Hand-over after the visit to the cytometry lab

They need a plate sampler for their flow cytometer: a bench robot that draws a sample from each well and feeds it to the instrument, so that nobody loads tubes by hand. We expect 400 a year.

- Plates: ANSI/SLAS, 127.76 x 85.48 mm, 14.35 high, 96 or 384 wells, 0.15 kg filled. Samples up to 220 microlitres.
- All travel for one well, to any corner and back, within 4 s. The sample path is washed after each well.
- Body within 470 x 270 mm. Rigid parts stay under 300 mm in every position. At most 12 kg.
- The rear 70 mm goes under the cytometer's sample station; fixed parts there stay under 110 mm. The station's 1.6 mm sample tube drips: catch 100 ml.
- The cytometer supplies sheath fluid and takes waste by hose.
- 24 V DC, 48 W, by a 5.5 x 2.1 plug. RS-232 by a nine-pin D plug. Plugs get pushed with 50 N.
- Users press on the plate's front edge with 30 N when loading.
- A knocked plate spills up to 35 ml of saline or diluted bleach. It must not reach anything electrical.
- A lift-off safety cover with magnets is being designed separately. With it off, every axis must stop, whatever the software does.
- With the power off, plate and sampling probe can be pushed by hand.
- The part most likely to clog comes out without tools.

The maker is an ordinary instrument firm. It and its suppliers can machine, cast, mould, print, extrude, form sheet, tube and wire, cut foam and film, and assemble boards; motion and fluid parts come from catalogues.

# The design

## What the plate and the cytometer ask

A 384-well field is 67.5 x 103.5 mm (15 and 23 pitches of 4.5). The needle must reach all of it, and also a fixed injection port that leads to the cytometer. Forces are small: a 0.15 kg plate, a few newtons to seal the needle, 30 N from a hand. The harder demands are height, the low rear end, and liquid above electronics.

## Sharing the travel between plate and probe

| Choice | Alternative | Why it loses | Chosen |
|---|---|---|---|
| Reach | Gantry over a still plate | Its frame and drives stand above the deck, in the splashes and round the place where users load | Plate moves in x and y, probe in y and z, with the z drive under the deck |
| Long side | Plate does it all | The far well is 128 mm from the port, so the holder would hang 44 mm past the deck, over the rear pump's tubing | Plate Y 91 back, probe Y 38 |
| Plate Y guide | Under the deck | Its support would sweep a window of about 85 x 115 mm | Guide above the deck, on one neck in a 17 mm slot |
| Probe post | Round shaft | Needs a second guide to stop the arm turning | A 9 x 5.5 ball rail is the post |
| Metering | One syringe | It cannot feed the cytometer and wash at once | Two pumps |
| Shell | Bent sheet | Cannot form the oval nose with its deep well | Moulding |

Plate X travels 68 mm. Plate Y also goes 7 mm forward, which puts the holder 1.75 mm clear of the port's flange, so that the port lifts out.

## Carrying the plate through a narrow slot

The X rail hangs under an 8 mm deck. Its carriage holds a hollow neck, 15.98 mm across, that rises through the slot and carries the saddle. The Y motor sits under the carriage; its 5 mm shaft runs free in the neck's 6 mm bore and turns a 24-tooth, module 0.5 pinion in a rack under the holder. No motor stands above the deck.

At the front stop the holder's front edge is 115 mm ahead of the single Y block. Two acetal glides, 75 mm ahead, stand 0.2 mm clear of deck and holder. A press of 30 N there puts 30 x 115/75 = 46 N on the glides; near a corner one takes almost all of it. I allow 50 N, or 3.5 MPa on its foot, where acetal yields at about 60. In use they don't rub.

A leaf spring presses the plate against the holder's front rim, so well positions along the plate don't depend on the pocket's 0.54 mm play. Across it, 0.52 mm of play remains.

## Sealing a needle on a port

The needle ends square on a PTFE seat. The probe spring gives (8.9 - 6.3) x 1.96 = 5 N as fitted, and 7 N after 0.9 mm more. On an end face 1.4 outside and 0.6 inside that is 5.5 MPa. The spring also absorbs errors in height.

The needle is 88 mm from the post's middle, so 7 N makes 0.62 N m. At the rail's counterbored holes this is about 36 MPa. Over the 23 mm between block and arm the post bends enough to lift the tip by about 0.05 mm, which the spring takes up.

## Four light axes

I allow 3 m/s², which reaches 150 mm/s in 50 ms. Moving masses are estimates.

- **Plate X:** 1.1 kg needs 3.3 N plus friction. A 0.3 N m NEMA 17 on an 18-tooth, 2 mm pitch pulley is rated at 25 N.
- **Plate Y:** 0.55 kg needs 1.7 N. A 0.12 N m NEMA 14 at 6 mm radius gives 20 N at standstill; rated 12 N.
- **Probe Y:** about 0.35 kg needs 1 N. A NEMA 11 with a 10 mm lead screw is rated at 15 N.
- **Probe Z:** the same motor, rated at 18 N, against 7 N of seating.

Each axis runs on size 9 ball guides. A 10 mm lead on a 6 mm screw slopes at 28 degrees, so it back-drives by hand. There are no encoders: each axis homes on a switch, and a lost step shows only at the next homing.

## Keeping sample out of the front pump

Each bought pump has a 500 microlitre syringe over 30 mm, 16.7 microlitres a millimetre. The front one fills 16 mm with sheath; a 220 microlitre sample takes 13 more, 29 in all. The probe tube holds 0.785 x 660 = 520 microlitres, so sample never reaches the front pump's valve. The front pump pushes it through the port. The tube from rear valve to cytometer holds 70 microlitres: a sample up to that size goes past the rear valve, and the rear pump meters it in while the front one washes. A larger one the front pump feeds straight through the rear valve's bypass, and washes afterwards.

## Where the liquid goes

The nose slopes down at 24 degrees to a drip well 93 mm across. Filled to its lowest lip, 19 mm up, it holds about 7,300 mm² x 19 mm = 140 ml. The port stands in an overflow tray that drains through the deck into a gutter, and so into the well.

The X slot can't be sealed simply. A moat on the carriage leads drips past the Y motor into a 50 ml tray below, which empties through the base. A sloping steel roof covers the board.

## Making 400 a year

| Pieces | Material | Process and what it asks |
|---|---|---|
| Housing | PVC | Injection moulding; 4 mm wall, mostly 0.75 degrees draft, slides at left and front |
| Drip tray | PP | Injection moulding; 1.5 mm wall |
| Base, deck, saddle, holder, arm, post cap, overflow tray | Aluminium 6061-T6, black anodised | Milled; inner corners take the cutter's radius |
| Carriages, motor mounts, nut plate, post foot, belt clamp | Aluminium 6061-T6 | Milled; grooves locate the guide blocks |
| Nose floor, filter guard, syringe guards, splash roof, cable shelf, flags | Stainless 304 | Laser, bent where needed |
| Connector panel | Aluminium 5052-H32 | Laser and bend |
| Pillars, neck, probe holder, collar | Stainless 303 | Turned or sawn bar; neck and holder also milled |
| Needle, needle head, drain tube | Stainless 316 | Cut tube; turned; bent |
| Port; its seat | Acrylic; PTFE | Turned |
| Glides, sample coupler, post plugs | Acetal | Turned |
| Pinion; rack | Brass; acetal | Cut teeth |
| Plate spring; probe spring | Stainless 301; 304 | Laser and formed; coiled |
| Tube clip | Brass | Laser and bend |
| Gasket, wing plug, air filter; labels | Foam; PET | Die cut; laser cut |
| Controller | FR4 | Four-layer board |

Only two pieces carry mould tooling; their deep, drafted shapes justify it. Pumps, valves, guides, motors, belt, fan, waste pump, fittings and connectors are bought.

## Leads that let the deck lift off

Four motors with four cores and four switches with three make 28 cores. They end in a 28-pole drawer connector that mates as the deck is lowered. Ribbons to the carriages roll on a shelf, at radii of 30.5 and 11.5 mm for 1 mm thickness.

Base, board and pump drives go together first. The housing drops over them, then its hoses are pushed on through the opening, and roof and drip tray follow. The deck is built up on the bench as one unit, lowered in, and held by four screws from below. Valves, syringes, their guards and tubes come last and stay within reach; two screws free a guard.

## Check against the brief

| Target | Verdict |
|---|---|
| Plates, all wells | Met: x needs 0.25 to 67.75 of 68; raised tip clears the plate by 4.6 mm |
| 220 microlitres | Met: 29 of 30 mm stroke |
| 4 s travel | Met by calculation: 3.1 s at full speed, about 3.3 with ramps |
| Wash | Provided; carry-over to be tested |
| Body 470 x 270 | Met: 419 x 242 |
| Height 300 | Met: 265, at the raised probe nut |
| 12 kg | Met: about 10 by estimate, without the cover |
| Rear end under 110 | Met: 92, at the waste coupling's latch |
| 100 ml of drips; 1.6 mm tube | Met: about 140 ml; the coupler takes the tube |
| Sheath and waste hoses | Met: two quick couplings |
| 24 V, 48 W | To be tested: pumps, fan and logic take 31 W, leaving 17 for four steppers |
| 5.5 x 2.1 plug, RS-232 by nine-pin D, 50 N | Plugs met, the power plug being a right-angle one: jack and D socket sit on one panel. The 50 N isn't shown: the web takes the push on edge, with 50 x 23 / 72 = 16 MPa where it narrows to 17 mm, but bending of the 1.5 mm foot at its two screws and twist of the face have to be worked out |
| 30 N press | Glides met; guide load before the gaps close to be tested |
| 35 ml spill | Missed at the post's slot, which has no seal: liquid can reach the Z motor and its switch. Before release the slot needs a sliding cover that seals round the post, tested with 35 ml poured over it. Still to be worked out are a lip that follows the rail's ball grooves, and a lower stop in place of the deck, on which the post cap now lands; arm and post cap, which stand 0.9 mm above the deck when the needle seats, must be shortened to make room. The post's five open screw holes, which would lead liquid past any lip, are closed by plugs flush with both faces. The Hall switch under the saddle hangs 2.5 mm above the deck, where a spill can touch it; switch and lead must be sealed. At the X slot the tray holds 50 ml, but whether the shallow moat keeps a sudden spill off the Y motor is to be tested, as is run-off at the front vents, the pumps and the power switch |
| Cover off | Two reed switches in series cut stepper enable and pump power in hardware; to be tested |
| Moved by hand | Met by lead angle: 28 degrees, where a friction of 0.2 locks a screw only below 11; that detent and friction hold the arm up is to be tested |
| Clogging part | Met for the needle, under its finger-tight nut. Missed at the port: magnets let it lift out by hand, but its tube nut has a hexagon for a spanner. A finger-tight nut must replace it, and isn't in the model yet |
| 400 a year | Processes suit it; not costed |

One thing I don't accept is an open syringe: at the end of the stroke the plunger comes within 2.5 mm of the shelf, with 68 N behind it, enough to crush a fingertip. So a steel guard, screwed to the base, stands round each syringe up to its valve. It leaves no gap over 5 mm, and a 4 mm slot shows the glass. A cap screw holds the plunger, because a knurled head stands 5 mm further out, and the rear guard could then not be drawn off past the drip well's rim.

Trade-offs I accept: Plate Y has 0.14 mm backlash. The PTFE seat will creep, so port and seat are renewed as one: the port lifts out, and its tube nut and drain hose come off. A spare port with its seat goes in the box. The model doesn't yet have the post slot's sliding cover, nor the new stop and the shortened arm and post cap that go with it, nor the port's finger-tight nut, nor the sealing of the Hall switch and its lead.

design.py (build123d, millimetres) builds the pieces and their assembly, and ends with product, the parts list, where each made piece names the folder of its shop programs. Part 1 of 4:

FILE: design.py
"""Plate sampler for a flow cytometer: two plate axes, two probe axes, two syringe pumps."""

import functools
import math

from build123d import *


# ---------------------------------------------------------------- housing
RIM_Z, LEDGE_Z, TOP_Z = 10, 116, 163
WALL = 4
DRAFT = 0.75
EDGE_R = 2
INSIDE_R, CORNER_R = 2, 2.5  # inside, where a wall meets a roof and where two walls meet
LOWER_HALF, LOWER_REAR, LOWER_FRONT, LOWER_ARC = 121, 44, 297, 560
HEEL_Y, HEEL_Z = 30, 27
UPPER_HALF, UPPER_FRONT, UPPER_ARC = 112, 288.5, 520
GROOVE_HALF, GROOVE_Y = 104, (46, 59)
BAY_X, BAY_Y = -24, 263
NOSE_TIP, NOSE_ARCS = -121.5, [(82, 37), (100, 68), (430, 90)]  # radius, and the bearing at which it ends
REAR_Y, REAR_DRAFT, COVE_R, COVE_X = -13.5, 2, 3, (-90, 35)
TROUGH_Z, TROUGH_SLOPE, TROUGH_R = 95.5, 24, 560
GUTTER_X, GUTTER_END = (-1, 32), 82
GUTTER_Z = 114
SHELF_Z = 20.5
WELL_Y, WELL_R, WELL_FLOOR, WELL_DRAFT = -69.5, 46.5, 24, 1.5
LOBE, LOBE_R = (44.5, -79), 17
POCKET_X, POCKET_END, POCKET_Z, POCKET_SLOPE = -85, -52, 86, 26
SKIRT_Y = (-33, 25)  # open under the nose's overhang
PANEL_WINDOW = (-110.5, -88.5, 101)
SWITCH_Y, SWITCH_Z, SWITCH_RECESS, SWITCH_X = 95.5, 80.5, (40, 21), -114
GUIDE_RIBS = [(111, 233, 140), (103, 51, 133)]  # x, y and top of the ribs that steer the safety cover
VENTS, VENT_X, VENT_PITCH, VENT_W, VENT_Z = 13, 5, 7.5, 3.2, (124, 155)
OPENING_X, OPENING_Y = (-94, -77, -9.5, 97), (2, 52, 91, 227)
GASKET_W, GASKET_T, GASKET_INSET = 4, 1.5, 0.3  # squeezed by a third between deck and housing
WING_X, WING_Y, WING_PLUG_T, WING_PLUG_TIGHT = (-100.5, -84.7), (28.5, 44.5), 8, 0.8  # the mouth of the cored wing, and its plug
REED_Y, REED_Z = (245, 209), 128  # inside the right wall, 6 from the skirt of the safety cover
WASTE_PAD, SHEATH_PAD, PAD_D = (-66, -42, 81), (-48.5, -23, 87.5), 20
BULKHEADS, BULKHEAD_SEAT = [(15.5, -4, 89), (15.5, 18, 99)], 18
FRONT_BULKHEAD = (-38, 275, LEDGE_Z)
BOSS_X, BOSS_Y, BOSS_Z, BOSS_D = 111, (136, 222), 100, 9
GATE = (50, 72)  # where the sprue stands, under the deck
NOSE_BOSSES = [(-28, -92), (28, -92), (0, -38)]
RIM_CORES = [((37.5, -31), (54.5, -59.5), 6), ((32, -109.5), (47.5, -100.5), 4.6), ((-41, -102.5), (-31, -109.5), 4.2)]  # ends and width

# ---------------------------------------------------------------- chassis
BASE_Z, FLOOR_T, FOOT_D, SHEET_HOLE = 20, 1.5, 20, 3.6
FEET = [(s * x, y) for s in (-1, 1) for x, y in ((65, 32), (77, 243))]
PILLARS, PILLAR_AF, PILLAR_THREAD = [(-70, 14), (90.8, 107), (86, 220), (-34, 220)], 8, 8
PUMP_W, PUMP_H = 44.4, 127
REAR_PUMP, FRONT_PUMP = (67.8, -4.5), (-77, 256)
PUMP_HOLES = [(s * 15, y) for s in (-1, 1) for y in (12, 62)]
NICHE_W = 49
BEZEL_W, BEZEL_T, BEZEL_Z, SHUT_OFF = 51.5, 0.5, 151, 3  # the frame of the front pump's window, which leans so that the mould's halves shut in it at 3 degrees
VALVE_Z, VALVE_D, VALVE_PAD, VALVE_L, PORT_Y, VALVE_SCREW = 107, 28, 4, 23, 15.5, 7.6
PLUNGER_Z, STROKE = 37, 30
SYRINGE_GUARD, SYRINGE_GUARD_T, SYRINGE_GUARD_FOOT = (7, 25, 91), 1, (18.5, 10.5)  # inside: half width, depth from the pump's face, and top; how far its feet reach aside and forward
SYRINGE_GUARD_SCREWS, SYRINGE_GUARD_VIEW = [(-15, -5.75), (15, -5.75)], (50, 82)
PANEL_Y, PANEL_X, PANEL_TOP, PANEL_T = 53.5, (-114, -86), 106, 1.5
PANEL_SCREWS = [(-105, 63), (-105, 86)]
JACK, D_SOCKET = (-101, 87), (-100.5, 55)  # under the pocket's sloping roof the jack takes a right-angle plug
FAN, FAN_SIZE, FAN_HOLES, FILTER_D, FILTER_T = (25, 255), 50, 40, 50, 5
GUARD_SCREWS = [(-31, 0), (31, 0)]
WASTE_PUMP, WASTE_MOUNTS, MOUNT_H = (-8, 34), [(x, s * 16) for s in (-1, 1) for x in (-14, 14)], 8  # its hose tails stand under the housing's opening
TEE = (-42, 18)
BASE_CLIPS = [(-11, 76, 180), (-12, 226, 180), (-108, 122, 0), (-68, 134, 90), (13, 80, 180)]  # screw, and the bearing of the loop: two for hose, two for the supply, one for the waste pump
CABLE_CLIP_T, CABLE_CLIP_REACH, CABLE_CLIP_BORE, TIE_Z, LEAD_Z = 1.5, 9, 5, 76, 51
DRIP_X, DRIP_Y, DRIP_Z, DRIP_WALL = (-16, 85), (89, 100.5, 128), (88, 93, 107.5, 115), 1.5  # the tray under the X slot: apron, trough and front; lowest point, corners, apron and rim
DRIP_POSTS, DRIP_POST_H, DRIP_TOWER_D, DOWNPIPE, DOWNPIPE_D, DOWNPIPE_Z = [(-6, 110), (74, 110)], 90, 8, (16, 107.5), 10, 2.5
DRAWER, DRAWER_HOLES, DRAWER_STANDOFF_H, DRAWER_BODY, DRAWER_T, DRAWER_PITCH = (30, 219.5), [(-28, 0), (28, 0)], 45, (48, 9), 2.5, 5  # the connector between base and deck
DECK_LEADS = ["probe z home", "probe z", "probe y home", "probe y", "plate y", "plate y home", "plate x home", "plate x"]  # as they lie in it, from the left
BOARD, BOARD_SIZE, BOARD_T, STANDOFF_H = (30, 167), (140, 90), 1.6, 8
ROOF_Y, ROOF_X, ROOF_TAB, ROOF_GAP, ROOF_SLOPE, ROOF_STEP = 103, (-45, 104), (28, 66), 6, 5, (-38, 21)  # the splash roof over the board
ROOF_RUNS, ROOF_SCREWS = [(11, 90), (32, ROOF_SLOPE - 90), (95.5, 0)], [(34, 5), (60, 5)]  # foot, wall and roof, each with the bend that follows
BOARD_HOLES = [(x, y) for x in (-65, 0, 65) for y in (-40, 40)]
SERIES = {"PH": (2, 2, (-2.8, 1.7), 6, 8), "XH": (2.5, 3, (-3.4, 2.35), 7, 9.8), "VH": (3.96, 10, (-4.8, 3.7), 10.9, 16.5)}  # JST: pitch, amperes, depth, height bare and mated
PLUGS = {"Supply socket": ("VH", 2), "Two-pole socket": ("XH", 2), "Three-pole socket": ("XH", 3), "Four-pole socket": ("XH", 4),
         "Cover socket": ("PH", 2), "Host socket": ("PH", 3), "Pump socket": ("PH", 4)}  # series and poles: each pin-out has a plug of its own, so that a lead fits only where it does no harm
SOCKETS = {"power": (-54, -39, "Supply socket"), "host": (-53, 39, "Host socket"), "cover": (-40, 39, "Cover socket"), "rear pump": (51, -39, "Pump socket"), "front pump": (37, 39, "Pump socket"),
           "waste pump": (-43, -39, "Two-pole socket"), "fan": (51, 39, "Two-pole socket"),
           **{name: (x, -39, "Four-pole socket") for name, x in (("probe z", -30), ("probe y", -11), ("plate y", 11), ("plate x", 30))},
           **{f"{name} home": (x, 39, "Three-pole socket") for name, x in (("probe z", -27), ("probe y", -14), ("plate y", 11), ("plate x", 23))}}  # x, y on the board, and plug

# ---------------------------------------------------------------- deck and guides
DECK_Z, DECK_T, DECK_W, DECK_L, DECK_BEVEL = 164, 8, 200, 232, 3.5
DECK_TOP = DECK_Z + DECK_T
RAIL_W, RAIL_H, RAIL_PITCH, GUIDE_H = 9, 5.5, 20, 10  # size 9 miniature ball guide
BLOCK_L, BLOCK_W, BLOCK_HOLES, BLOCK_THREAD = 30, 20, (10, 15), 3  # the screws stop 0.2 short of the thread's end
RAIL_SUNK, SHOULDER, RAIL_PLAY, BLOCK_PLAY = 1, 1.2, 0.1, 0.15  # rails and blocks lie in grooves, and are tightened with their ground side on one wall
RAIL_Z = DECK_Z + RAIL_SUNK
BLOCK_Z = RAIL_Z - GUIDE_H
RAIL_SEAT, BLOCK_SEAT = (-RAIL_W / 2 - RAIL_PLAY, RAIL_W / 2), (-BLOCK_W / 2, BLOCK_W / 2 + BLOCK_PLAY)
OVERRUN, BUMPER_D, BUMPER_H, BUMPER_ASIDE = 0.5, 10, 7, 9.7
SENSOR_HOLES, FLAG_HOLES, FLAG_T = 19, (19, 29), 1
FLAT_SWITCH_HOLES = 17
PILOT_D = 22  # NEMA 11, 14 and 17
DECK_CLIPS = [(-64, 48.5, 180), (-85.5, 58, 40), (-79, 130, 180), (-56, 188, 130), (-15, 199, 90), (56, 219.5, 270)]  # five for the probe Y leads, one for the X home switch's
CABLE_SHELF_X, CABLE_SHELF_Y, CABLE_SHELF_T, CABLE_SHELF_DROP = (-51, 74), (130.5, 226.5), 2, 80
CABLE_SHELF_Z, CABLE_SHELF_POSTS = DECK_Z - CABLE_SHELF_DROP, [(-8, 219.5), (68, 219.5), (10, 186)]  # its top, and its standoffs
RIBBON_W, RIBBON_T, RIBBON_CLAMP, RIBBON_SCREWS = 7, 1, (18, 6, 2.5), [(-6, 0), (6, 0)]  # four cores for a motor beside three for its switch
X_LANE, X_LANE_CLAMPS, X_BEND = 140.5, (53, -11), 61  # each carriage's ribbons roll in a lane of their own: the moving and the fixed clamp, and where the bend begins
PROBE_LANE, PROBE_LANE_CLAMPS, PROBE_BEND = -32.5, (105.5, 156), 162

# ---------------------------------------------------------------- plate X
X_TRAVEL, NECK, NECK_D, SLOT_W = 68, (66, 112.5), 16, 17
X_RAIL_Y, X_RAIL_L = 146, 105
X_RAIL_X = NECK[0] - X_TRAVEL / 2
CARRIAGE_Z, CARRIAGE_H, CARRIAGE_HALF, CARRIAGE_FRONT, NECK_SEAT = 146, 14, 18, 45.5, 10
MOAT_D, MOAT_HALF, MOAT_DEPTH, SPOUT_W, SPOUT_L = (20, 28.8), (16.5, 9.2), 1.5, 5, 2.5  # leads what drips on the carriage past the Y motor
BELT_Y, BELT_Z, BELT_W, BELT_T, PULLEY_TEETH, PULLEY_D = 172, 156.5, 6, 0.63, 18, 10.95  # GT2; the belt is drawn as its back, without teeth
PULLEY_X, IDLER_X = 70, -36
CLAMP_X, CLAMP_W, CLAMP_T, CLAMP_GAP, CLAMP_SCREW_Z = -17, 14, 3, 0.5, 3.5
X_BLOCK_SUNK = 3.8
X_MOTOR_Z, X_MOUNT_T, X_MOUNT_GRIP, X_MOUNT_SCREWS = 139, 5, 8, [(-12, 27.5), (12, 27.5)]
X_SENSOR = (92, NECK[1] + CARRIAGE_FRONT + FLAG_T / 2)

# ---------------------------------------------------------------- plate Y
Y_TRAVEL, Y_FORWARD = 91, 7  # at its front stop the holder clears the port, which then lifts out
SADDLE_Z, SADDLE_T, SADDLE_X, SADDLE_Y, SADDLE_BEVEL = 173, 7.5, (-67, 27), (-19.5, 80.5), 3
NECK_FLANGE, NECK_FLAT, SPIGOT_D = (30, 3), 6.3, 14
NECK_SCREWS, NECK_SCREWS_SUNK, DOWEL_ANGLE, DOWEL = (11.5, (0, 100, 260)), 2.5, 50, (3, 6)
GLIDES, GLIDE_D, GLIDE_HEAD, GLIDE_GAP, GLIDE_TIGHT = [(-49, 75), (20, 75)], 5, 7, 0.2, 0.06
Y_BLOCK_X, Y_BLOCK_SUNK, Y_SCREWS_SUNK, Y_BUMPER_X, HALL, HALL_SUNK = -34, 3, 2.3, -57, (-17.5, 32), 4.5
HOLDER, HOLDER_Z, HOLDER_W, HOLDER_L, SEAT_H, RIM_H = (46, 152.25), 182.5, 93, 136.5, 11, 5.5
POCKET_W, POCKET_L, POCKET_SHIFT = 86, 128.3, 0.4  # for a microplate to ANSI/SLAS 1-2004
TAB_L, CORNER_GAP, LEAD_IN, REAR_LEAD_IN, RIM_BEVEL = 22, 5, 3, 1.5, 0.7
SEAT_BREAK = 0.5  # how far down the free edges of the seat are broken, at the slope of the rims' ends
RIM_HOLES, RIM_HOLE_Z = [(22.5, 3), (32.5, 3.5)], 12.8  # distance from the middle, and diameter
LEAF, LEAF_W, LEAF_T, LEAF_R, LEAF_TAIL, LEAF_SUNK, LEAF_SLOT = (5.5, -56.5), 8, 0.25, 1, 3.5, 2.2, (-67, -62.2)
LEAF_RUNS = [(9.55, 96), (8.6, -33), (4.3, 0)]  # foot, leg and ramp; the leg stands 1.1 into the pocket, and presses a plate with 1 to 2 N
CHANNEL_H, STOP_LANE_H, PINION_LANE_H = 5, 5.5, 8.5
Y_RAIL_L, Y_RAIL_Y = 130, 2
MODULE, PINION_TEETH, PINION_Z, PINION_W, BACKLASH = 0.5, 24, 183, 4, 0.07
RACK_L, RACK_W, RACK_T, RACK_Y, RACK_SCREWS = 108, 9.5, 5, 2.65, (-45, 0, 45)
PITCH_R = MODULE * PINION_TEETH / 2

# ---------------------------------------------------------------- probe
PROBE, PROBE_TRAVEL, LIFT, SPRING_TRAVEL = (12, 76), 38, 58, 2
POST_X, POST_L, POST_SLOT_W, Z_BLOCK_Z = -78.75, 155, 7, 136
SCREW_X, LEAD, SCREW_D, SCREW_L, NUT_HOLES, NUT_FLANGE = -44.5, 10, 6, 79, 16, 6
PROBE_RAIL_L, PROBE_RAIL_Y = 75, 95
SPINE_X, SPINE_T, SPINE_Z, PROBE_HALF, PROBE_END = POST_X + GUIDE_H - SCREW_X, 7.2, 107, 15, 14.5
Y_SCREW_Z, Y_MOTOR_Y, Y_MOUNT_T, Y_MOUNT_EARS = 143, 36, 8, 21
NUT_PLATE_T, NUT_PLATE_SCREWS = 5, [(-20.75, -7), (-20.75, 7)]
Z_PLATE_T, Z_PLATE_SCREWS, Z_BUMPER_X, Z_SENSOR = 5, [(-20.75, -8), (-20.75, 8)], -18, (12, 21)
FOOT_T, FOOT_HALF, FOOT_END, NUT_FLOAT, Y_FLAG_Z = 6, 12, 11.5, 0.4, 150.6
PROBE_SENSOR = (SCREW_X + PROBE_END + FLAG_T / 2, 48.5)
ARM_Z, ARM_H, ARM_W, LEG_L, LEG_Z, CAP_L, POST_SCREW_Z = 182.5, 9, 13, 10.75, 173.8, 9.75, 184
POST_Z, OVERTRAVEL = ARM_Z + ARM_H - POST_L, round(LEG_Z - DECK_TOP, 1)  # the probe is taught to seat in the middle of the overtravel
CLIP_X = -58.5
TRAY_W, TRAY_Y, TRAY_H, TRAY_WALL, TRAY_FLOOR, DRAIN_Y, DRAIN_D = 50, (-46, 16), 8.5, 2.2, 2.3, -25, 7
PORT_D, PORT_STEM, PORT_Z, PORT_SEAT_Z, PORT_DRAIN_Z, MAGNET_X = 26.5, 12, 139.5, (152, 157), 159.5, 9.7
DRAIN_TUBE_D, DRAIN_TUBE_WALL, DRAIN_TUBE_START, DRAIN_TUBE_LEGS, DRAIN_TUBE_R = 2.5, 0.3, 2.3, (4, 7), 4
DRAIN_TUBE_Y = DRAIN_TUBE_START + DRAIN_TUBE_LEGS[0] + DRAIN_TUBE_R  # from the port's axis to the leg that hangs down
NEEDLE_D, NEEDLE_BORE, NEEDLE_Z, NEEDLE_LEAD_IN = 1.6, 0.6, (154.5, 186.5), (0.1, 0.4)
TUBE_D, HOLDING_TURNS, HOLDING_Y = 1.6, 2.5, 9  # the sample tube; its holding loop is wound on the front valve, from 9 before the pump's face
UNF, UNF_PITCH, UNF_CORE = 6.35, 0.907, 5.5  # 1/4-28 flat-bottom tube fittings
UNF_PORT, FERRULE = (6, 7.5), (4.3, 2)  # a port's thread and depth; the nose of a nut's ferrule, which bears on the port's bottom
LABEL_T = 0.3


def tan(degrees):
    return math.tan(math.radians(degrees))


def polar(r, degrees, centre=(0, 0)):
    return centre[0] + r * math.cos(math.radians(degrees)), centre[1] + r * math.sin(math.radians(degrees))


def round_corners(face, corners):
    """The face with a radius at each corner (x, y, r)."""
    for x, y, r in corners:
        face = face.fillet_2d(r, [min(face.vertices(), key=lambda v: math.hypot(v.X - x, v.Y - y))])
    return face


def outline(*points):
    """A face through corners (x, y) or (x, y, radius); ("arc", x, y) between two corners bows that side through a point."""
    edges, corners = [], [p for p in points if p[0] != "arc"]
    for k, p in enumerate(points):
        q, r = points[(k + 1) % len(points)], points[(k + 2) % len(points)]
        if p[0] != "arc":
            edges.append(Edge.make_three_point_arc(p[:2], q[1:], r[:2]) if q[0] == "arc" else Edge.make_line(p[:2], q[:2]))
    face = round_corners(Face(Wire(edges)), [p for p in corners if len(p) > 2 and p[2] > 0])
    return face if face.normal_at().Z > 0 else -face


def rect(x0, x1, y0, y1, r=0):
    return outline((x0, y0, r), (x1, y0, r), (x1, y1, r), (x0, y1, r))


def disc(d, x=0, y=0):
    return Face(Wire.make_circle(d / 2, Plane((x, y, 0))))


def level(z):
    return Plane.XY.offset(z)


def slab(face, z0, z1, mode=Mode.ADD, taper=0, on=Plane.XY):
    """Extrudes a sketch from height z0 to z1 over a plane; a positive taper narrows it toward z1."""
    return extrude(on.offset(z0) * face, amount=abs(z1 - z0), dir=on.z_dir * (1 if z1 > z0 else -1), taper=taper, mode=mode)


def cut(face, z0, z1, taper=0, on=Plane.XY):
    return slab(face, z0, z1, Mode.SUBTRACT, taper, on)


def turned(*points, mode=Mode.ADD, on=Plane.XY):
    """Revolves a profile of (radius, height) corners about a plane's normal."""
    return revolve(on * (Plane.XZ * outline(*points)), axis=Axis(on.origin, on.z_dir), mode=mode)


def cone(x, y, d, z0, z1, taper, mode=Mode.ADD):
    """A drafted round, d across at z0, that narrows toward z1."""
    return turned((0, z0), (d / 2, z0), (d / 2 - abs(z1 - z0) * tan(taper), z1), (0, z1), mode=mode, on=Plane((x, y, 0)))


def face_at(origin, normal, x_dir=None):
    return Plane(origin, x_dir=x_dir or ((0, 1, 0) if normal[0] else (1, 0, 0)), z_dir=normal)


def holes(points, normal, *steps, sink=0):
    """Holes that start at points (x, y, z) on a face with that normal: steps of (diameter, depth), and a 90 degree countersink."""
    profile = [(0, 0), *([(sink / 2, 0), (steps[0][0] / 2, (steps[0][0] - sink) / 2)] if sink else [(steps[0][0] / 2, 0)])]
    for k, (d, depth) in enumerate(steps):
        profile += [(d / 2, -depth), (steps[k + 1][0] / 2 if k + 1 < len(steps) else 0, -depth)]
    add([turned(*profile, mode=Mode.PRIVATE, on=face_at(p, normal)) for p in points], mode=Mode.SUBTRACT)


PITCH = {2: 0.4, 2.5: 0.45, 3: 0.5, 4: 0.7}


def tapped(points, normal, d, depth):
    """Blind tapped holes, drilled two pitches deeper than the thread."""
    holes(points, normal, (d, depth), (d - PITCH[d], depth + 2 * PITCH[d]))


def lift(points, z, centre=(0, 0)):
    return [(centre[0] + x, centre[1] + y, z) for x, y in points]


def grid(dx, dy, centre=(0, 0)):
    return [(centre[0] + i * dx / 2, centre[1] + j * dy / 2) for i in (-1, 1) for j in (-1, 1)]


def slot(a, b, w):
    """A round-ended slot between two centres."""
    turn = math.degrees(math.atan2(b[1] - a[1], b[0] - a[0]))
    return outline(polar(w / 2, turn - 90, a), polar(w / 2, turn - 90, b), ("arc", *polar(w / 2, turn, b)), polar(w / 2, turn + 90, b), polar(w / 2, turn + 90, a), ("arc", *polar(w / 2, turn + 180, a)))


def hexagon(af, turn=0):
    return outline(*(polar(af / math.sqrt(3), turn + 60 * k) for k in range(6)))


def bent_strip(start, t, r, runs):
    """A strip seen on edge, t thick, that sets out to the right: runs of (straight length, bend that follows, positive upward)."""
    p, a, under, over = start, 0, [], []
    for length, angle in runs:
        q, s, radius = polar(length, a, p), math.copysign(90, angle), r + t * (angle > 0)
        under += [p, q]
        over += [polar(t, a + 90, p), polar(t, a + 90, q)]
        if angle:
            centre = polar(radius, a + s, q)
            under.append(("arc", *polar(radius, a - s + angle / 2, centre)))
            over.append(("arc", *polar(r + t * (angle < 0), a - s + angle / 2, centre)))
            a += angle
            p = polar(radius, a - s, centre)
    return outline(*under, *reversed(over))


UP, DOWN, LEFT, RIGHT, REAR, FRONT = (0, 0, 1), (0, 0, -1), (-1, 0, 0), (1, 0, 0), (0, -1, 0), (0, 1, 0)
SIDE = Plane.YZ  # sketches in (y, z), heights along x
END = Plane((0, 0, 0), x_dir=(1, 0, 0), z_dir=(0, -1, 0))  # sketches in (x, z), heights along -y


# ================================================================ housing
def bowed(x, apex, radius):
    """The y of a bowed front at x."""
    return apex - radius + math.sqrt(radius**2 - x**2)


def nose_side(w):
    """Corners and arcs of the nose's right side, w inside the rim, from the tip to the cover groove."""
    points, centre, start = [], (0, NOSE_TIP + NOSE_ARCS[0][0]), 0
    for k, (r, end) in enumerate(NOSE_ARCS):
        if k:
            centre = polar(NOSE_ARCS[k - 1][0] - r, start - 90, centre)
        if k == len(NOSE_ARCS) - 1:
            end = 90 + math.degrees(math.asin((GROOVE_Y[0] - w - centre[1]) / (r - w)))
        points += [("arc", *polar(r - w, (start + end) / 2 - 90, centre)), polar(r - w, end - 90, centre)]
        start = end
    return points


def mirrored(points):
    return [("arc", -p[1], p[2]) if p[0] == "arc" else (-p[0], *p[1:]) for p in reversed(points)]


def upper_plan(w):
    """Nose, cover grooves and upper body at the height of the rim."""
    out = lambda r: max(r - w, EDGE_R + 0.2)
    nose, half, front = nose_side(w), UPPER_HALF - w, lambda x: bowed(x, UPPER_FRONT - w, UPPER_ARC - w)
    side = [*nose[1:-1], (*nose[-1], out(4.2)), (GROOVE_HALF - w, GROOVE_Y[0] - w, 0.8), (GROOVE_HALF - w, GROOVE_Y[1] + w, 0.8), (half, GROOVE_Y[1] + w, out(4.2))]
    bay = [(half, front(half), out(10)), ("arc", 0, front(0)), (BAY_X + w, front(BAY_X + w), out(13)), (BAY_X + w, BAY_Y - w, 7 + w), (-half, BAY_Y - w, out(9))]
    return outline(*side, *bay, *mirrored(side), ("arc", 0, NOSE_TIP + w))


def lower_plan(w):
    half, front = LOWER_HALF - w, lambda x: bowed(x, LOWER_FRONT - w, LOWER_ARC - w)
    return outline((-half, HEEL_Y - 5), (half, HEEL_Y - 5), (half, front(half), 11 - w), ("arc", 0, front(0)), (-half, front(half), 11 - w))


def trough_z(x, y):
    return TROUGH_Z + y * tan(TROUGH_SLOPE) + (TROUGH_R - math.sqrt(TROUGH_R**2 - x**2)) / math.cos(math.radians(TROUGH_SLOPE))


TROUGH = Plane((0, 0, TROUGH_Z), x_dir=(1, 0, 0), z_dir=(0, -1, -tan(TROUGH_SLOPE)))  # square to the nose's slope


def edges_at(shape, *points):
    """The edge that passes nearest to each point."""
    return [min(shape.edges(), key=lambda e: e.distance_to(p)) for p in points]


def drafted(plan, w, top, foot=RIM_Z):
    """A wall that leans in from the rim."""
    loft([level(z) * plan(w + (z - RIM_Z) * tan(DRAFT)) for z in (foot, top)], ruled=True)


def lower_body(w):
    """The body under the ledge, with a heel at each rear corner."""
    with BuildPart() as body:
        drafted(lower_plan, w, LEDGE_Z - w, RIM_Z - w)
        for s in (-1, 1):
            steps = []
            for x in (0, s * 130):
                ease = (abs(x) + POCKET_X) * tan(DRAFT)
                heel, y, z = HEEL_Y + w + ease, LOWER_REAR + w + ease, HEEL_Z - w - ease
                steps.append(SIDE.offset(x) * outline((0, 0), (heel - 0.4, 0), (heel, z - 0.4), (y - (LEDGE_Z - HEEL_Z) * tan(DRAFT), z, 2 + w), (y, LEDGE_Z + 5), (0, LEDGE_Z + 5)))
            loft(steps, ruled=True, mode=Mode.SUBTRACT)
        if not w:
            rear = lambda c: abs(c.X) > LOWER_HALF - 3 and c.Y < LOWER_REAR + 5 or c.Y < HEEL_Y + 1 and abs(c.X) > 1
            fillet([e for e in body.edges() if e.center().Z > RIM_Z + 1 and (rear(e.center()) or e.center().Z > LEDGE_Z - 0.01)], EDGE_R + 0.5)
        x, half = FRONT_PUMP[0], NICHE_W / 2 + 0.8 * w
        cut(rect(x - half, x + half, BAY_Y - 10, 320), SHELF_Z - w, LEDGE_Z + 5, taper=-0.55)  # niche of the front syringe
        if w:
            front = lambda x: bowed(x, LOWER_FRONT - w, LOWER_ARC - w)
            fillet(edges_at(body, *((x + s * half, front(x + s * half), LEDGE_Z / 2) for s in (-1, 1)), *((s * (LOWER_HALF - w), LOWER_REAR + w, LEDGE_Z / 2) for s in (-1, 1))), CORNER_R)
            fillet(body.faces().sort_by(Axis.Z)[-1].edges(), INSIDE_R)
    return body.part


def bezel():
    """Frames the front pump's window."""
    x, top = FRONT_PUMP[0], BAY_Y - (BEZEL_Z - RIM_Z) * tan(DRAFT) + BEZEL_T
    plan = lambda z, e: level(z) * rect(x - BEZEL_W / 2 - e * tan(DRAFT), x + BEZEL_W / 2 + e * tan(DRAFT), BAY_Y - WALL, top + e * tan(SHUT_OFF))
    return loft([plan(z, BEZEL_Z - z) for z in (SHELF_Z - 1, BEZEL_Z)], ruled=True, mode=Mode.PRIVATE)


def nose_room(w):
    """The air over the nose and in the gutter."""
    x0, x1, y = GUTTER_X[0] - w, GUTTER_X[1] + w, REAR_Y + w
    with BuildPart() as room:
        plan = lambda z, e: level(z) * outline((-140, -140), (140, -140), (140, y + e), (x1 + e / 2, y + e, max(8 - w - e / 2, CORNER_R)), (x1 + e / 2, GUTTER_END + w + e / 2, 9 + w + e / 2), (x0 - e / 2, GUTTER_END + w + e / 2, 9 + w + e / 2), (x0 - e / 2, y + e, max(8 - w - e / 2, CORNER_R)), (-140, y + e))
        loft([plan(SHELF_Z, 0), plan(TOP_Z + 5, (TOP_Z + 5 - SHELF_Z) * tan(REAR_DRAFT))], ruled=True)
        with BuildPart(mode=Mode.INTERSECT):
            slab(disc(2 * (TROUGH_R + w), 0, TROUGH_R).rotate(Axis((0, TROUGH_R, 0), (0, 0, 1)), 90), -200, 200, on=TROUGH)
            slab(outline((20, GUTTER_Z - w - 2), (120, GUTTER_Z - w + 8), (120, 200), (20, 200)), -30, 60, on=SIDE)
    return room.part


def cove():
    """Blends the nose into the rear wall and the gutter's walls; it ends short of the rounded corners."""
    with BuildPart() as room:
        add(nose_room(0))
        floor = [f for f in room.faces() if f.normal_at().Z < -0.7]
        fillet([e for f in floor for e in f.edges() if e.center().Y > REAR_Y and not all(e in g.edges() for g in floor)], COVE_R)
    return slab(rect(*COVE_X, REAR_Y - 2, GUTTER_END + 5), TROUGH_Z - 12, GUTTER_Z + 12, Mode.PRIVATE) - room.part


def shelf_room(w):
    """The air over the low shelf in front of the syringe."""
    rim = LOBE_R + 5.5 - w
    with BuildPart() as room:
        def plan(z):
            e, y = (z - SHELF_Z) * tan(DRAFT), REAR_Y + w + (z - SHELF_Z) * tan(REAR_DRAFT)
            return level(z) * outline((39.5 - w - e, y), (40.5 - w - e, -27, 50), (LOBE[0] + rim - e, -68, 26 - w), (LOBE[0] + rim - e, -140), (140, -140), (140, y))
        loft([plan(SHELF_Z - w), plan(LEDGE_Z)], ruled=True)
    return room.part


def well_room(w):
    with BuildPart() as room:
        with BuildSketch(level(WELL_FLOOR - w), mode=Mode.PRIVATE) as plan:
            add([disc(2 * (WELL_R + w), 0, WELL_Y), disc(2 * (LOBE_R + w), *LOBE)])
            fillet([v for v in plan.vertices() if 20 < v.X < LOBE[0] + 8 and abs(v.Y - WELL_Y) > 0.01], 7 - w)
        extrude(plan.sketch.face(), amount=LEDGE_Z - WELL_FLOOR, taper=-WELL_DRAFT)
        fillet(room.faces().sort_by(Axis.Z)[0].edges(), 1.5 + w)
    return room.part


def pocket_room():
    """The air under the nose's left side, where the plugs go."""
    def section(x, on):
        e, end = (POCKET_X - x) * tan(DRAFT), LOWER_REAR + 2
        roof = lambda y: POCKET_Z + y * tan(POCKET_SLOPE) + e
        return on * outline((POCKET_END + 1 - e, 0), (end, 0), (end, roof(end), 5), (POCKET_END - e, roof(POCKET_END - e), 6))

    with BuildPart() as room:
        loft([section(x, Plane((x + 0.5, 0, 0), x_dir=(0, 1, 0), z_dir=(1, 0, tan(0.55)))) for x in (POCKET_X, -170)], ruled=True)
    return room.part


def wing_room():
    """Cores out the wing over the pocket, under the deck."""
    with BuildPart() as room:
        slab(rect(*WING_X, *WING_Y, 1), TOP_Z + 1, POCKET_Z, taper=0.55)
        split(bisect_by=Plane((0, 0, POCKET_Z + 3), z_dir=(0, -tan(POCKET_SLOPE), 1)))
    return room.part


def switch_room():
    length, height = SWITCH_RECESS
    with BuildPart() as room:
        frame = lambda x, e: SIDE.offset(x) * rect(SWITCH_Y - length / 2 - e, SWITCH_Y + length / 2 + e, SWITCH_Z - height / 2 - e, SWITCH_Z + height / 2 + e, 1.5)
        loft([frame(SWITCH_X, -1), frame(SWITCH_X - 10, 0.5)], ruled=True)
    return room.part


def inner_walls():
    """What the core leaves standing: the pocket's wall, the well's narrow rim and the bosses."""
    rib = functools.partial(slab, mode=Mode.PRIVATE, taper=-0.55)
    x, (y0, y1) = POCKET_X, SKIRT_Y
    return [rib(outline((-125, POCKET_END - 4), (x + 2.3, POCKET_END - 4), (x + 2.3, LOWER_REAR + 3), (-125, LOWER_REAR + 3), (-125, y1 + 1), (x, y1 + 1), (x, y0), (-125, y0)), RIM_Z, TOP_Z),
            rib(outline((-37, -130), (90, -130), (90, -32), (0, -32), (0, -70), (-30, -95), (-48, -113)), WELL_FLOOR - WALL, 100),
            *(rib(outline((s * 125, y - BOSS_D / 2), (s * (BOSS_X - BOSS_D / 2), y - BOSS_D / 2, 4), (s * (BOSS_X - BOSS_D / 2), y + BOSS_D / 2, 4), (s * 125, y + BOSS_D / 2)), BOSS_Z, LEDGE_Z - 1) for s in (-1, 1) for y in BOSS_Y),
            *(cone(x, y, 8, RIM_Z + FLOOR_T, WELL_FLOOR, -DRAFT, Mode.PRIVATE) for x, y in NOSE_BOSSES),
            *(cone(x, y, d + 6, z - under, z + 16, -DRAFT, Mode.PRIVATE) for x, y, z, d, under in seats())]


def seats():
    """Fittings that stand on the sloping nose: x, y, seat height, seat diameter, thickness under the seat."""
    return [(*p, PAD_D, 8) for p in (WASTE_PAD, SHEATH_PAD)] + [(*p, BULKHEAD_SEAT, WALL) for p in BULKHEADS]


def trough_face(part):
    return max(part.faces().filter_by(GeomType.CYLINDER), key=lambda f: f.area)


@functools.cache
def housing_skin():
    """The housing as one solid."""
    upright, peg = lambda e, high: e.bounding_box().size.Z > high, functools.partial(cone, mode=Mode.PRIVATE)
    with BuildPart() as skin:
        drafted(upper_plan, 0, TOP_Z)
        add(nose_room(0), mode=Mode.SUBTRACT, clean=False)
        add(shelf_room(0), mode=Mode.SUBTRACT)
        fillet([e for e in skin.edges() if e.center().X > 55 and e.center().Y < -80 and e.center().Z > 35 and upright(e, 20)], 15)
        fillet([e for e in skin.edges() if abs(e.center().X) > 90 and e.center().Y < 0 and upright(e, 50)], 5)
        fillet([e for e in trough_face(skin).edges() if e.center().Y < REAR_Y - 1], 1.5)
        fillet(skin.faces().sort_by(Axis.Z)[-1].edges(), EDGE_R)
        add(cove())
        add([well_room(0), pocket_room()], mode=Mode.SUBTRACT, clean=False)
        fillet(trough_face(skin).inner_wires()[0].edges(), 1)
        add([lower_body(0), *(peg(x, y, d - 1, z + 0.5, z - 7, -2) for x, y, z, d, under in seats()[:2]),
             *(peg(s * (x - 0.6), y, 4, LEDGE_Z - 1, top, 1.5) for x, y, top in GUIDE_RIBS for s in (-1, 1))])
        add([switch_room(), *(peg(x, y, d, z, z + 16, -2) for x, y, z, d, under in seats()),
             *(peg(x, y + 1.2, VENT_W + 1.6, LEDGE_Z + 2, TOP_Z + 1, -1) for x, y in vent_places()),
             wing_room()], mode=Mode.SUBTRACT, clean=False)
        add(bezel(), clean=False)
    return skin.part


def upper_room(walls):
    """The room in nose and upper body, and the one in the wing, with their corners rounded."""
    with BuildPart() as rough:
        drafted(upper_plan, WALL, TOP_Z - WALL)
        for air in (nose_room(WALL), shelf_room(WALL), well_room(WALL - 1), *walls):
            add(air, mode=Mode.SUBTRACT, clean=False)
    wing, main = rough.solids().sort_by(SortBy.VOLUME)[-2:]
    high, rear, x = (LEDGE_Z + TOP_Z) / 2, REAR_Y + 2 * WALL, POCKET_X + WALL
    on_trough = lambda x, y: (x, y, trough_z(x, y) - WALL)
    with BuildPart() as room:
        add(main)
        fillet(edges_at(room, (x, POCKET_END + 2, LEDGE_Z / 2)), 4 * CORNER_R)
        fillet(edges_at(room, on_trough(-WELL_R - WALL, WELL_Y)), INSIDE_R)
        fillet(edges_at(room, on_trough(x, POCKET_END / 2), (x, rear, high)), INSIDE_R)
        fillet(edges_at(room, (GROOVE_HALF - 2 * WALL, rear, high), (GROOVE_HALF - 2 * WALL, rear, LEDGE_Z / 2), (WALL - GROOVE_HALF, LOWER_REAR + WALL, high)), CORNER_R)
        fillet(room.faces().sort_by(Axis.Z)[-1].edges(), INSIDE_R)
    with BuildPart() as cell:
        add(wing)
        fillet([e for e in cell.edges() if e.bounding_box().size.Z > 50 and e.bounding_box().max.Z > high], CORNER_R)
        fillet(cell.faces().sort_by(Axis.Z)[-1].edges(), INSIDE_R)
    return [room.part, cell.part]


@functools.cache
def housing_room():
    """The room inside the housing."""
    half, low = SWITCH_RECESS[0] / 2 + 2, SWITCH_Z - SWITCH_RECESS[1] / 2 - 2.5
    with BuildPart() as room:
        walls = inner_walls()
        pad = slab(rect(-125, SWITCH_X + 1.6, SWITCH_Y - half, SWITCH_Y + half), low, LEDGE_Z - 1, Mode.PRIVATE, -0.55)
        upper, lower = upper_room(walls[:2]), lower_body(WALL)
        add(upper, clean=False)
        add(lower, clean=False)
        add([*walls[2:], pad], mode=Mode.SUBTRACT, clean=False)
    return room.part


def housing_bosses():
    return [(s * BOSS_X, y) for s in (-1, 1) for y in BOSS_Y]


def vent_places():
    lean = (LEDGE_Z - RIM_Z) * tan(DRAFT)
    return [(x, bowed(x, UPPER_FRONT - lean, UPPER_ARC - lean)) for x in (VENT_X + k * VENT_PITCH for k in range(VENTS))]


def opening_corners(xs, ys, w=0):
    """The opening under the deck, made w wider all round."""
    (x0, x1, x2, x3), (y0, y1, y2, y3) = xs, ys
    return [(x0 - w, y1 - w, 3 + w), (x1 - w, y1 - w, 5 - w), (x1 - w, y0 - w, 3 + w), (x2 + w, y0 - w, 3 + w), (x2 + w, y2 - w, 5 - w), (x3 + w, y2 - w, 3 + w), (x3 + w, y3 + w, 3 + w), (x0 - w, y3 + w, 3 + w)]


@functools.cache
def housing_openings():
    """What pierces the wall, by the way in which it is drawn out: down, to the left and to the front."""
    def window(x0, x1, y0, y1, top, r):
        e = (top - RIM_Z) * tan(0.55)
        loft([END.offset(-y) * outline((x0 - e, RIM_Z - 1), (x1 + e, RIM_Z - 1), (x1, top, r), (x0, top, r)) for y in (y0, y1)], ruled=True)

    half, top = PUMP_W / 2 + 0.3, BASE_Z + PUMP_H + 0.5
    with BuildPart() as down:
        for (x, y), side in ((REAR_PUMP, -1), (FRONT_PUMP, 1)):
            window(x - half, x + half, y - side * 2, y + side * 15, top, 1)
        window(*PANEL_WINDOW[:2], LOWER_REAR + WALL + 3, LOWER_REAR - 3, PANEL_WINDOW[2], 3)
        slab(outline(*opening_corners(OPENING_X, OPENING_Y)), TOP_Z - WALL - 0.5, TOP_Z + 1, taper=2)
        for a, b, w in RIM_CORES:
            add(slab(slot(a, b, w), RIM_Z, TROUGH_Z, Mode.PRIVATE, 0.55) - slab(disc(2 * (TROUGH_R + WALL - 0.5), 0, TROUGH_R), -200, 200, Mode.PRIVATE, on=TROUGH))
        for x, y, z, d, under in seats():
            cone(x, y, 13.2 if d == PAD_D else 6.8, z - under - 1, z + 1, 1)
        cone(*FRONT_BULKHEAD[:2], 6.8, LEDGE_Z - WALL - 1, LEDGE_Z + 1, 1)
        for x, y in housing_bosses():
            cone(x, y, 5, BOSS_Z - 1, BOSS_Z + 6, 0)
            cone(x, y, 4.6, BOSS_Z, LEDGE_Z - WALL, 0.6)
        for x, y in NOSE_BOSSES:
            cone(x, y, 4, RIM_Z, RIM_Z + FLOOR_T + 7, 0)
    with BuildPart() as left:
        slab(rect(SWITCH_Y - 9.6, SWITCH_Y + 9.6, SWITCH_Z - 6.45, SWITCH_Z + 6.45), SWITCH_X + 3, SWITCH_X - 1, taper=-1, on=SIDE)
    with BuildPart() as front:
        for x, y in vent_places():
            slab(rect(x - VENT_W / 2, x + VENT_W / 2, *VENT_Z, 1), -(y - WALL - 2), -(y + 3), taper=-1, on=END)
    return down.part, left.part, front.part


@functools.cache
def make_housing():
    with BuildPart() as housing:
        add(housing_skin(), clean=False)
        add(housing_room(), mode=Mode.SUBTRACT, clean=False)
        add(list(housing_openings()), mode=Mode.SUBTRACT, clean=False)
    return housing.part


# ================================================================ chassis
def pump_holes(points=PUMP_HOLES):
    return [(REAR_PUMP[0] + x, REAR_PUMP[1] + y) for x, y in points] + [(FRONT_PUMP[0] - x, FRONT_PUMP[1] - y) for x, y in points]


def make_base():
    t, side, half, r = BASE_Z - RIM_Z, LOWER_HALF - WALL - 0.8, PUMP_W / 2, 5.2
    front = lambda x: bowed(x, LOWER_FRONT - WALL - 0.8, LOWER_ARC - WALL)
    (rx, ry), (fx, fy), step = REAR_PUMP, FRONT_PUMP, LOWER_REAR + WALL + 1
    with BuildPart() as base:
        slab(outline((-77, ry + 1.5, 3), (rx - half, ry + 1.5, r), (rx - half, ry - 14.5, 1), (rx + half, ry - 14.5, 1), (rx + half, 6, r), (96, 14, 6), (96, step, r), (side, step, 2),
                     (side, front(side), 8), ("arc", 40, front(40)), (-43, front(43), 2), (-43, fy - 3.5, r), (fx + half, fy - 3.5, r), (fx + half, fy + 14.5, 1), (fx - half, fy + 14.5, 1), (fx - half, fy - 3.5, r),
                     (-side, fy - 3.5, 2), (-side, step, 2), (-77, step, r)), 0, t)
        holes(lift(PILLARS + housing_bosses(), 0), DOWN, (8, 4.5), (4.5, t))
        holes(lift(pump_holes(), 0), DOWN, (6, 3.5), (3.4, t))
        holes([(*FAN, 0)], DOWN, (FILTER_D, FILTER_T), (FILTER_D - 4, t))
        tapped(lift(FEET, 0), DOWN, 4, 7.1)
        holes([*lift(grid(FAN_HOLES, FAN_HOLES), 0, FAN), *lift(GUARD_SCREWS, 0, FAN), *lift(BOARD_HOLES, 0, BOARD), *lift(WASTE_MOUNTS, 0, WASTE_PUMP), *lift(DRAWER_HOLES, 0, DRAWER),
               *lift([TEE, *DRIP_POSTS, *(clip[:2] for clip in BASE_CLIPS), *PANEL_SCREWS, *pump_holes(SYRINGE_GUARD_SCREWS)], 0), *lift(ROOF_SCREWS, 0, (0, ROOF_Y))], DOWN, (3, t))
        holes([(*DOWNPIPE, 0)], DOWN, (DOWNPIPE_D + 2, t))
    return base.part


def make_nose_floor():
    side, x, edge = nose_side(WALL + 0.6)[1:4], POCKET_X + 4.4, REAR_PUMP[0] - PUMP_W / 2 - 1
    with BuildPart() as floor:
        slab(outline(*side, (90, -20.5, 2), (edge - 5, -20.5, 2), (edge - 5, -4, 2), (x, -4, 2), (x, -55), *mirrored(side), ("arc", 0, NOSE_TIP + WALL + 0.6)), 0, FLOOR_T)
        holes(lift(NOSE_BOSSES, 0), DOWN, (SHEET_HOLE, FLOOR_T))
    return floor.part


def make_pillar():
    with BuildPart() as pillar:
        slab(hexagon(PILLAR_AF), 0, DECK_Z - BASE_Z)
        for z, way in ((0, DOWN), (DECK_Z - BASE_Z, UP)):
            tapped([(0, 0, z)], way, 4, PILLAR_THREAD)
    return pillar.part


def make_filter():
    with BuildPart() as foam:
        slab(disc(FILTER_D + 1), 0, FILTER_T)  # larger than its recess, so that no air passes it by
    return foam.part


def guard_slots():
    return [((x, -math.sqrt(21**2 - x**2)), (x, math.sqrt(21**2 - x**2))) for x in range(-18, 19, 6)]


def make_guard():
    with BuildPart() as guard:
        slab(rect(-37, 37, -28, 28, 5), 0, FLOOR_T)
        for a, b in guard_slots():
            cut(slot(a, b, 4), 0, FLOOR_T)
        holes(lift(GUARD_SCREWS, 0), DOWN, (SHEET_HOLE, FLOOR_T))
    return guard.part


def make_syringe_guard():
    """Keeps fingers from the plunger: it stands round the syringe from the base to the valve, and a slot shows the glass. The origin is the pump's."""
    (half, deep, high), t, (toe, front) = SYRINGE_GUARD, SYRINGE_GUARD_T, SYRINGE_GUARD_FOOT
    bend = 2 * t
    plan = lambda w, back: outline((-half - w, back), (-half - w, -deep - w, t + w), (half + w, -deep - w, t + w), (half + w, back))
    foot = [(half, bend), ("arc", *polar(bend, 225, (half + bend, bend))), (half + bend, 0), (toe, 0), (toe, t), (half + bend, t), ("arc", *polar(t, 225, (half + bend, bend))), (half + t, bend)]
    with BuildPart() as guard:
        slab(plan(t, -1), bend, high)
        cut(plan(0, 0), bend, high)
        for side in (foot, mirrored(foot)):
            slab(outline(*side), 1, front, on=END)
        cut(slot((0, SYRINGE_GUARD_VIEW[0]), (0, SYRINGE_GUARD_VIEW[1]), 4), deep - 1, deep + t + 1, on=END)
        holes(lift(SYRINGE_GUARD_SCREWS, 0), DOWN, (SHEET_HOLE, t))
    return guard.part


def gasket_corners():
    """Its inner and its outer edge."""
    edge, (x0, x1, x2, x3), (y0, y1, y2, y3) = GASKET_W + GASKET_INSET, OPENING_X, OPENING_Y
    half = DECK_W / 2 - edge
    return opening_corners((x0, x1, x2, half), (edge, y1, y2, y3)), opening_corners((-half, x1, x2, half), (edge, WING_Y[0], y2, y3), GASKET_W)


def make_gasket():
    """Sticks under the deck, round the housing's opening and over the wing's plug, which it holds down."""
    inner, outer = gasket_corners()
    with BuildPart() as gasket:
        slab(outline(*outer), 0, GASKET_T)
        cut(outline(*inner), 0, GASKET_T)
    return gasket.part


def wing_plug_corners():
    (x0, x1), (y0, y1), e = WING_X, WING_Y, WING_PLUG_TIGHT
    return [(x0 - e, y0 - e, 1.5), (x1 + e, y0 - e, 1.5), (x1 + e, y1 + e, 1.5), (x0 - e, y1 + e, 1.5)]


def make_wing_plug():
    """Shuts the cored wing flush with the housing's top, so that nothing runs into it off the deck's edge."""
    with BuildPart() as stopper:
        slab(outline(*wing_plug_corners()), 0, WING_PLUG_T)
    return stopper.part


def drip_hopper(w):
    """The drip tray's shape, w inside its wall: an apron over the rear pump's driver, a trough that falls toward the downpipe, and two towers that keep the screws above the liquid."""
    (x0, x1), (y0, y1, y2), (low, corner, apron, top), (x, y) = DRIP_X, DRIP_Y, DRIP_Z, DOWNPIPE
    foot, r = y1 + (apron - low) * tan(DRAFT), DOWNPIPE_D / 2 + 2
    across = outline((y0 - 1, top), (y0 - 1, apron + 1.5 + w), (y1 + w, apron + w, 1 + w), (foot + w, low + w), (y + r, low + w), (y2 + 1, corner + w), (y2 + 1, top))
    along = outline((x0 - 1, top), (x0 - 1, corner + w), (x - r, low + w), (x + r, low + w), (x1 + 1, corner + w), (x1 + 1, top))
    with BuildPart() as hopper:
        slab(rect(x0 + w, x1 - w, y0 + w, y2 - w, 4.5 - w), top, low, taper=DRAFT)
        slab(across, x0, x1, Mode.INTERSECT, on=SIDE)
        slab(along, -y0, -y2, Mode.INTERSECT, on=END)
        for post in DRIP_POSTS:
            cone(*post, DRIP_TOWER_D + 2 * w, BASE_Z + DRIP_POST_H + w, low, -DRAFT, Mode.SUBTRACT)
        cone(x, y, DOWNPIPE_D - 2 * w, DOWNPIPE_Z, low + w, -DRAFT)
    return hopper.part

def make_drip_tray():
    """Takes what is spilt through the X slot, 50 ml at most, and leads it through the base to a cap, by which it is emptied and rinsed."""
    with BuildPart() as tray:
        add(drip_hopper(0))
        add(drip_hopper(DRIP_WALL), mode=Mode.SUBTRACT)
        holes(lift(DRIP_POSTS, BASE_Z + DRIP_POST_H), DOWN, (SHEET_HOLE, DRIP_WALL))
    return tray.part


def ribbon_screws():
    """The holes of the ribbons' four clamps: on the X carriage, on the probe carriage, and on the shelf for each."""
    rows = []
    for along_x, along_y in zip(X_LANE_CLAMPS, PROBE_LANE_CLAMPS):
        rows += [[(along_x, X_LANE + aside) for aside, _ in RIBBON_SCREWS], [(PROBE_LANE + aside, along_y) for aside, _ in RIBBON_SCREWS]]
    return rows


def make_cable_shelf():
    """Hangs under the deck. The ribbons of both carriages roll on it, and it carries the deck's half of the connector."""
    (x0, x1), (y0, y1), (length, width), (x, y), t = CABLE_SHELF_X, CABLE_SHELF_Y, DRAWER_BODY, DRAWER, CABLE_SHELF_T
    flag_x, flag_y, pillar_x, pillar_y = PROBE_LANE + 6, y0 + 11, PILLARS[3][0] + 18, PILLARS[3][1] - 8  # notches for the Z flag and a pillar
    with BuildPart() as shelf:
        slab(outline((x0, flag_y, 3), (flag_x, flag_y, 2), (flag_x, y0, 3), (x1, y0, 3), (x1, y1, 3), (pillar_x, y1, 3), (pillar_x, pillar_y, 3), (x0, pillar_y, 3)), 0, t)
        cut(rect(x - length / 2 - 0.5, x + length / 2 + 0.5, y - width / 2 - 0.5, y + width / 2 + 0.5, 1), 0, t)
        holes(lift(CABLE_SHELF_POSTS, 0), DOWN, (SHEET_HOLE, t))
        holes(lift(DRAWER_HOLES, 0, DRAWER), DOWN, (3, t))
        holes(lift([p for row in ribbon_screws()[2:] for p in row], 0), DOWN, (2.5, t))
        holes(lift(X_MOUNT_HOLES[:1], 0), DOWN, (8, t))  # lets a key reach the X motor's mount, to tension the belt
    return shelf.part


def make_splash_roof():
    """A wall between the slot and the board, and a roof that sheds away from it; hose and pump leads pass under the wall."""
    (x0, x1), (a, b), (step_x, step_y) = ROOF_X, ROOF_TAB, ROOF_STEP
    with BuildPart() as roof:
        slab(bent_strip((0, 0), FLOOR_T, FLOOR_T, ROOF_RUNS), x0, x1, on=SIDE)
        for left, right in ((x0 - 1, a), (b, x1 + 1)):
            cut(rect(left, right, -1, step_y), -1, ROOF_GAP)
        cut(rect(x0 - 1, step_x, -1, step_y), 0, 60)  # room for the probe's lead screw
        holes(lift(ROOF_SCREWS, 0), DOWN, (SHEET_HOLE, FLOOR_T))
    return roof.part


def make_board():
    with BuildPart() as board:
        slab(rect(-BOARD_SIZE[0] / 2, BOARD_SIZE[0] / 2, -BOARD_SIZE[1] / 2, BOARD_SIZE[1] / 2), 0, BOARD_T)
        holes(lift(BOARD_HOLES, 0), DOWN, (3.2, BOARD_T))
        holes(lift([(s * SERIES["VH"][0] / 2, 0) for s in (-1, 1)], 0, SOCKETS["power"]), DOWN, (1.7, BOARD_T))  # for the supply socket's posts
    return board.part


PANEL_W, PANEL_H, PANEL_FOOT, PANEL_RELIEF = PANEL_X[1] - PANEL_X[0], PANEL_TOP - BASE_Z, 16, 4
D_CUTOUT = 20.5, 11.4, 3.4, 10  # D-sub shell E to IEC 60807-2, mounted from behind, so that the plug's shell enters the panel: length, width, corner, slant
PANEL_WEB = [(40, 8), (17, 44)]  # depth and height where the web begins and ends to slope


def panel_cutouts():
    """Jack, and DE-9 socket with its jack screws 25 apart; x from the panel's left edge, z from the base."""
    (jx, jz), (dx, dz) = [(x - PANEL_X[0], z - BASE_Z) for x, z in (JACK, D_SOCKET)]
    length, width, r, slant = D_CUTOUT
    long = length / 2 - r + r / tan(45 - slant / 2)
    side = [(-width / 2, long, r), (width / 2, long - width * tan(slant), r)]
    opening = outline(*((dx + x, dz + z, r) for x, z, r in side), *((dx + x, dz - z, r) for x, z, r in reversed(side)))
    return [disc(8.2, jx, jz), opening + slot((dx, dz - 12.5), (dx, dz + 12.5), 3.2)]


def panel_web():
    bend = 2 * PANEL_T
    return outline((bend, PANEL_RELIEF), (PANEL_RELIEF, bend), (PANEL_WEB[0][0], bend), *PANEL_WEB, (PANEL_WEB[1][0], PANEL_H, 2), (bend, PANEL_H))


def make_panel():
    """Face and foot are bent from a web, which takes the push of the plugs on edge."""
    t = PANEL_T
    flange = lambda width: outline((0, 2 * t), ("arc", *polar(2 * t, 225, (2 * t, 2 * t))), (2 * t, 0), (width, 0), (width, t), (2 * t, t), ("arc", *polar(t, 225, (2 * t, 2 * t))), (t, 2 * t))
    with BuildPart() as panel:
        slab(panel_web(), 0, t, on=SIDE)
        slab(flange(PANEL_W), PANEL_RELIEF, PANEL_H)
        slab(flange(PANEL_FOOT), -PANEL_RELIEF, -PANEL_WEB[0][0], on=END)
        for shape in panel_cutouts():
            cut(shape, 0, -t, on=END)
        holes(lift(PANEL_SCREWS, t, (-PANEL_X[0], -PANEL_Y)), UP, (SHEET_HOLE, t))
    return panel.part


# ================================================================ deck
def rail_holes(length):
    count = (length - 10) // RAIL_PITCH + 1
    return [(k - (count - 1) / 2) * RAIL_PITCH for k in range(count)]


def travel_stops(start, travel):
    """Centres of the two bumpers that a block meets, which runs from start over travel."""
    reach = BLOCK_L / 2 + OVERRUN + BUMPER_D / 2
    return start - reach, start + travel + reach


X_RAIL_HOLES = [(X_RAIL_X + x, X_RAIL_Y) for x in rail_holes(X_RAIL_L)]
PROBE_RAIL_HOLES = [(SCREW_X, PROBE_RAIL_Y + y) for y in rail_holes(PROBE_RAIL_L)]
DECK_BUMPERS = [(x, X_RAIL_Y - BUMPER_ASIDE) for x in travel_stops(NECK[0] - X_TRAVEL, X_TRAVEL)] + [(SCREW_X - BUMPER_ASIDE, y) for y in travel_stops(PROBE[1], PROBE_TRAVEL)]
SENSOR_SCREWS = [(X_SENSOR[0], X_SENSOR[1] + s * SENSOR_HOLES / 2) for s in (-1, 1)] + [(PROBE_SENSOR[0] + s * SENSOR_HOLES / 2, PROBE_SENSOR[1]) for s in (-1, 1)]
X_MOUNT_HOLES = [(PULLEY_X + x, BELT_Y + y) for x, y in X_MOUNT_SCREWS]
Y_MOUNT_HOLES = [(SCREW_X + s * Y_MOUNT_EARS, Y_MOTOR_Y + Y_MOUNT_T / 2) for s in (-1, 1)]
TRAY_SCREWS = [(-MAGNET_X, 0), (MAGNET_X, 0)]


def port_opening(x, y):
    """The hole for the port's stem, with a notch that lets its drain and hose pass."""
    return [disc(PORT_STEM + 0.2, x, y), slot((x, y), (x, y - DRAIN_TUBE_Y - 0.2), 5)]


def make_deck():
    half, post = DECK_W / 2, POST_X + RAIL_H / 2
    with BuildPart() as deck:
        slab(outline((-half, 0), (half, 0), (half, DECK_L, 4), (-half, DECK_L, 4)), 0, DECK_T)
        chamfer(deck.faces().sort_by(Axis.Z)[-1].edges(), DECK_BEVEL)
        cut(slot((NECK[0] - X_TRAVEL - OVERRUN, NECK[1]), (NECK[0] + OVERRUN, NECK[1]), SLOT_W), 0, DECK_T)
        cut(rect(post - POST_SLOT_W / 2, post + POST_SLOT_W / 2, PROBE[1] - RAIL_W / 2 - 2, PROBE[1] + PROBE_TRAVEL + RAIL_W / 2 + 1.5, 1.6), 0, DECK_T)
        for shape in port_opening(*PROBE):
            cut(shape, 0, DECK_T)
        holes([(PROBE[0], PROBE[1] + DRAIN_Y, 0)], DOWN, (DRAIN_D, DECK_T))
        holes([(*GATE, 0)], DOWN, (10, 1))  # room for the stub of the housing's sprue
        holes(lift(TRAY_SCREWS, 0, PROBE), DOWN, (2.5, DECK_T))
        cut(rect(X_RAIL_X - X_RAIL_L / 2 - 3.5, X_RAIL_X + X_RAIL_L / 2 + 3.5, *(X_RAIL_Y + side for side in RAIL_SEAT), 3.2), 0, RAIL_SUNK)
        cut(rect(*(SCREW_X + side for side in RAIL_SEAT), PROBE_RAIL_Y - PROBE_RAIL_L / 2 - 3.5, PROBE_RAIL_Y + PROBE_RAIL_L / 2 + 3.5, 3.2), 0, RAIL_SUNK)
        tapped(lift(X_RAIL_HOLES + PROBE_RAIL_HOLES, RAIL_SUNK), DOWN, 3, 4.6)
        tapped(lift(DECK_BUMPERS + SENSOR_SCREWS + X_MOUNT_HOLES + Y_MOUNT_HOLES + CABLE_SHELF_POSTS + [(IDLER_X, BELT_Y), *(clip[:2] for clip in DECK_CLIPS)], 0), DOWN, 3, 5.5)
        tapped(lift(PILLARS, 0), DOWN, 4, 5.1)
    return deck.part


def make_flag():
    """The vane that enters a home switch; its tip is the origin."""
    with BuildPart() as flag:
        slab(outline((0, -3.5, 1), (FLAG_HOLES[1] + 4, -3.5, 1), (FLAG_HOLES[1] + 4, 3.5, 1), (7, 3.5, 1), (7, 9, 1), (0, 9, 1)), 0, FLAG_T)
        holes([(x, 0, 0) for x in FLAG_HOLES], DOWN, (2.9, FLAG_T))
    return flag.part


# ================================================================ plate X
BELT_BACK = BELT_Y - PULLEY_D / 2 - BELT_T - NECK[1]
X_FLAG_TIP, X_FLAG_Z = X_SENSOR[0] + 3 - NECK[0], 4
CLAMP_SCREWS, CLAMP_GROOVES, CLAMP_GROOVE_W, CLAMP_GROOVE_H = [CLAMP_X + s * 3.5 for s in (-1, 1)], range(-4, 5, 2), 1.3, 0.8
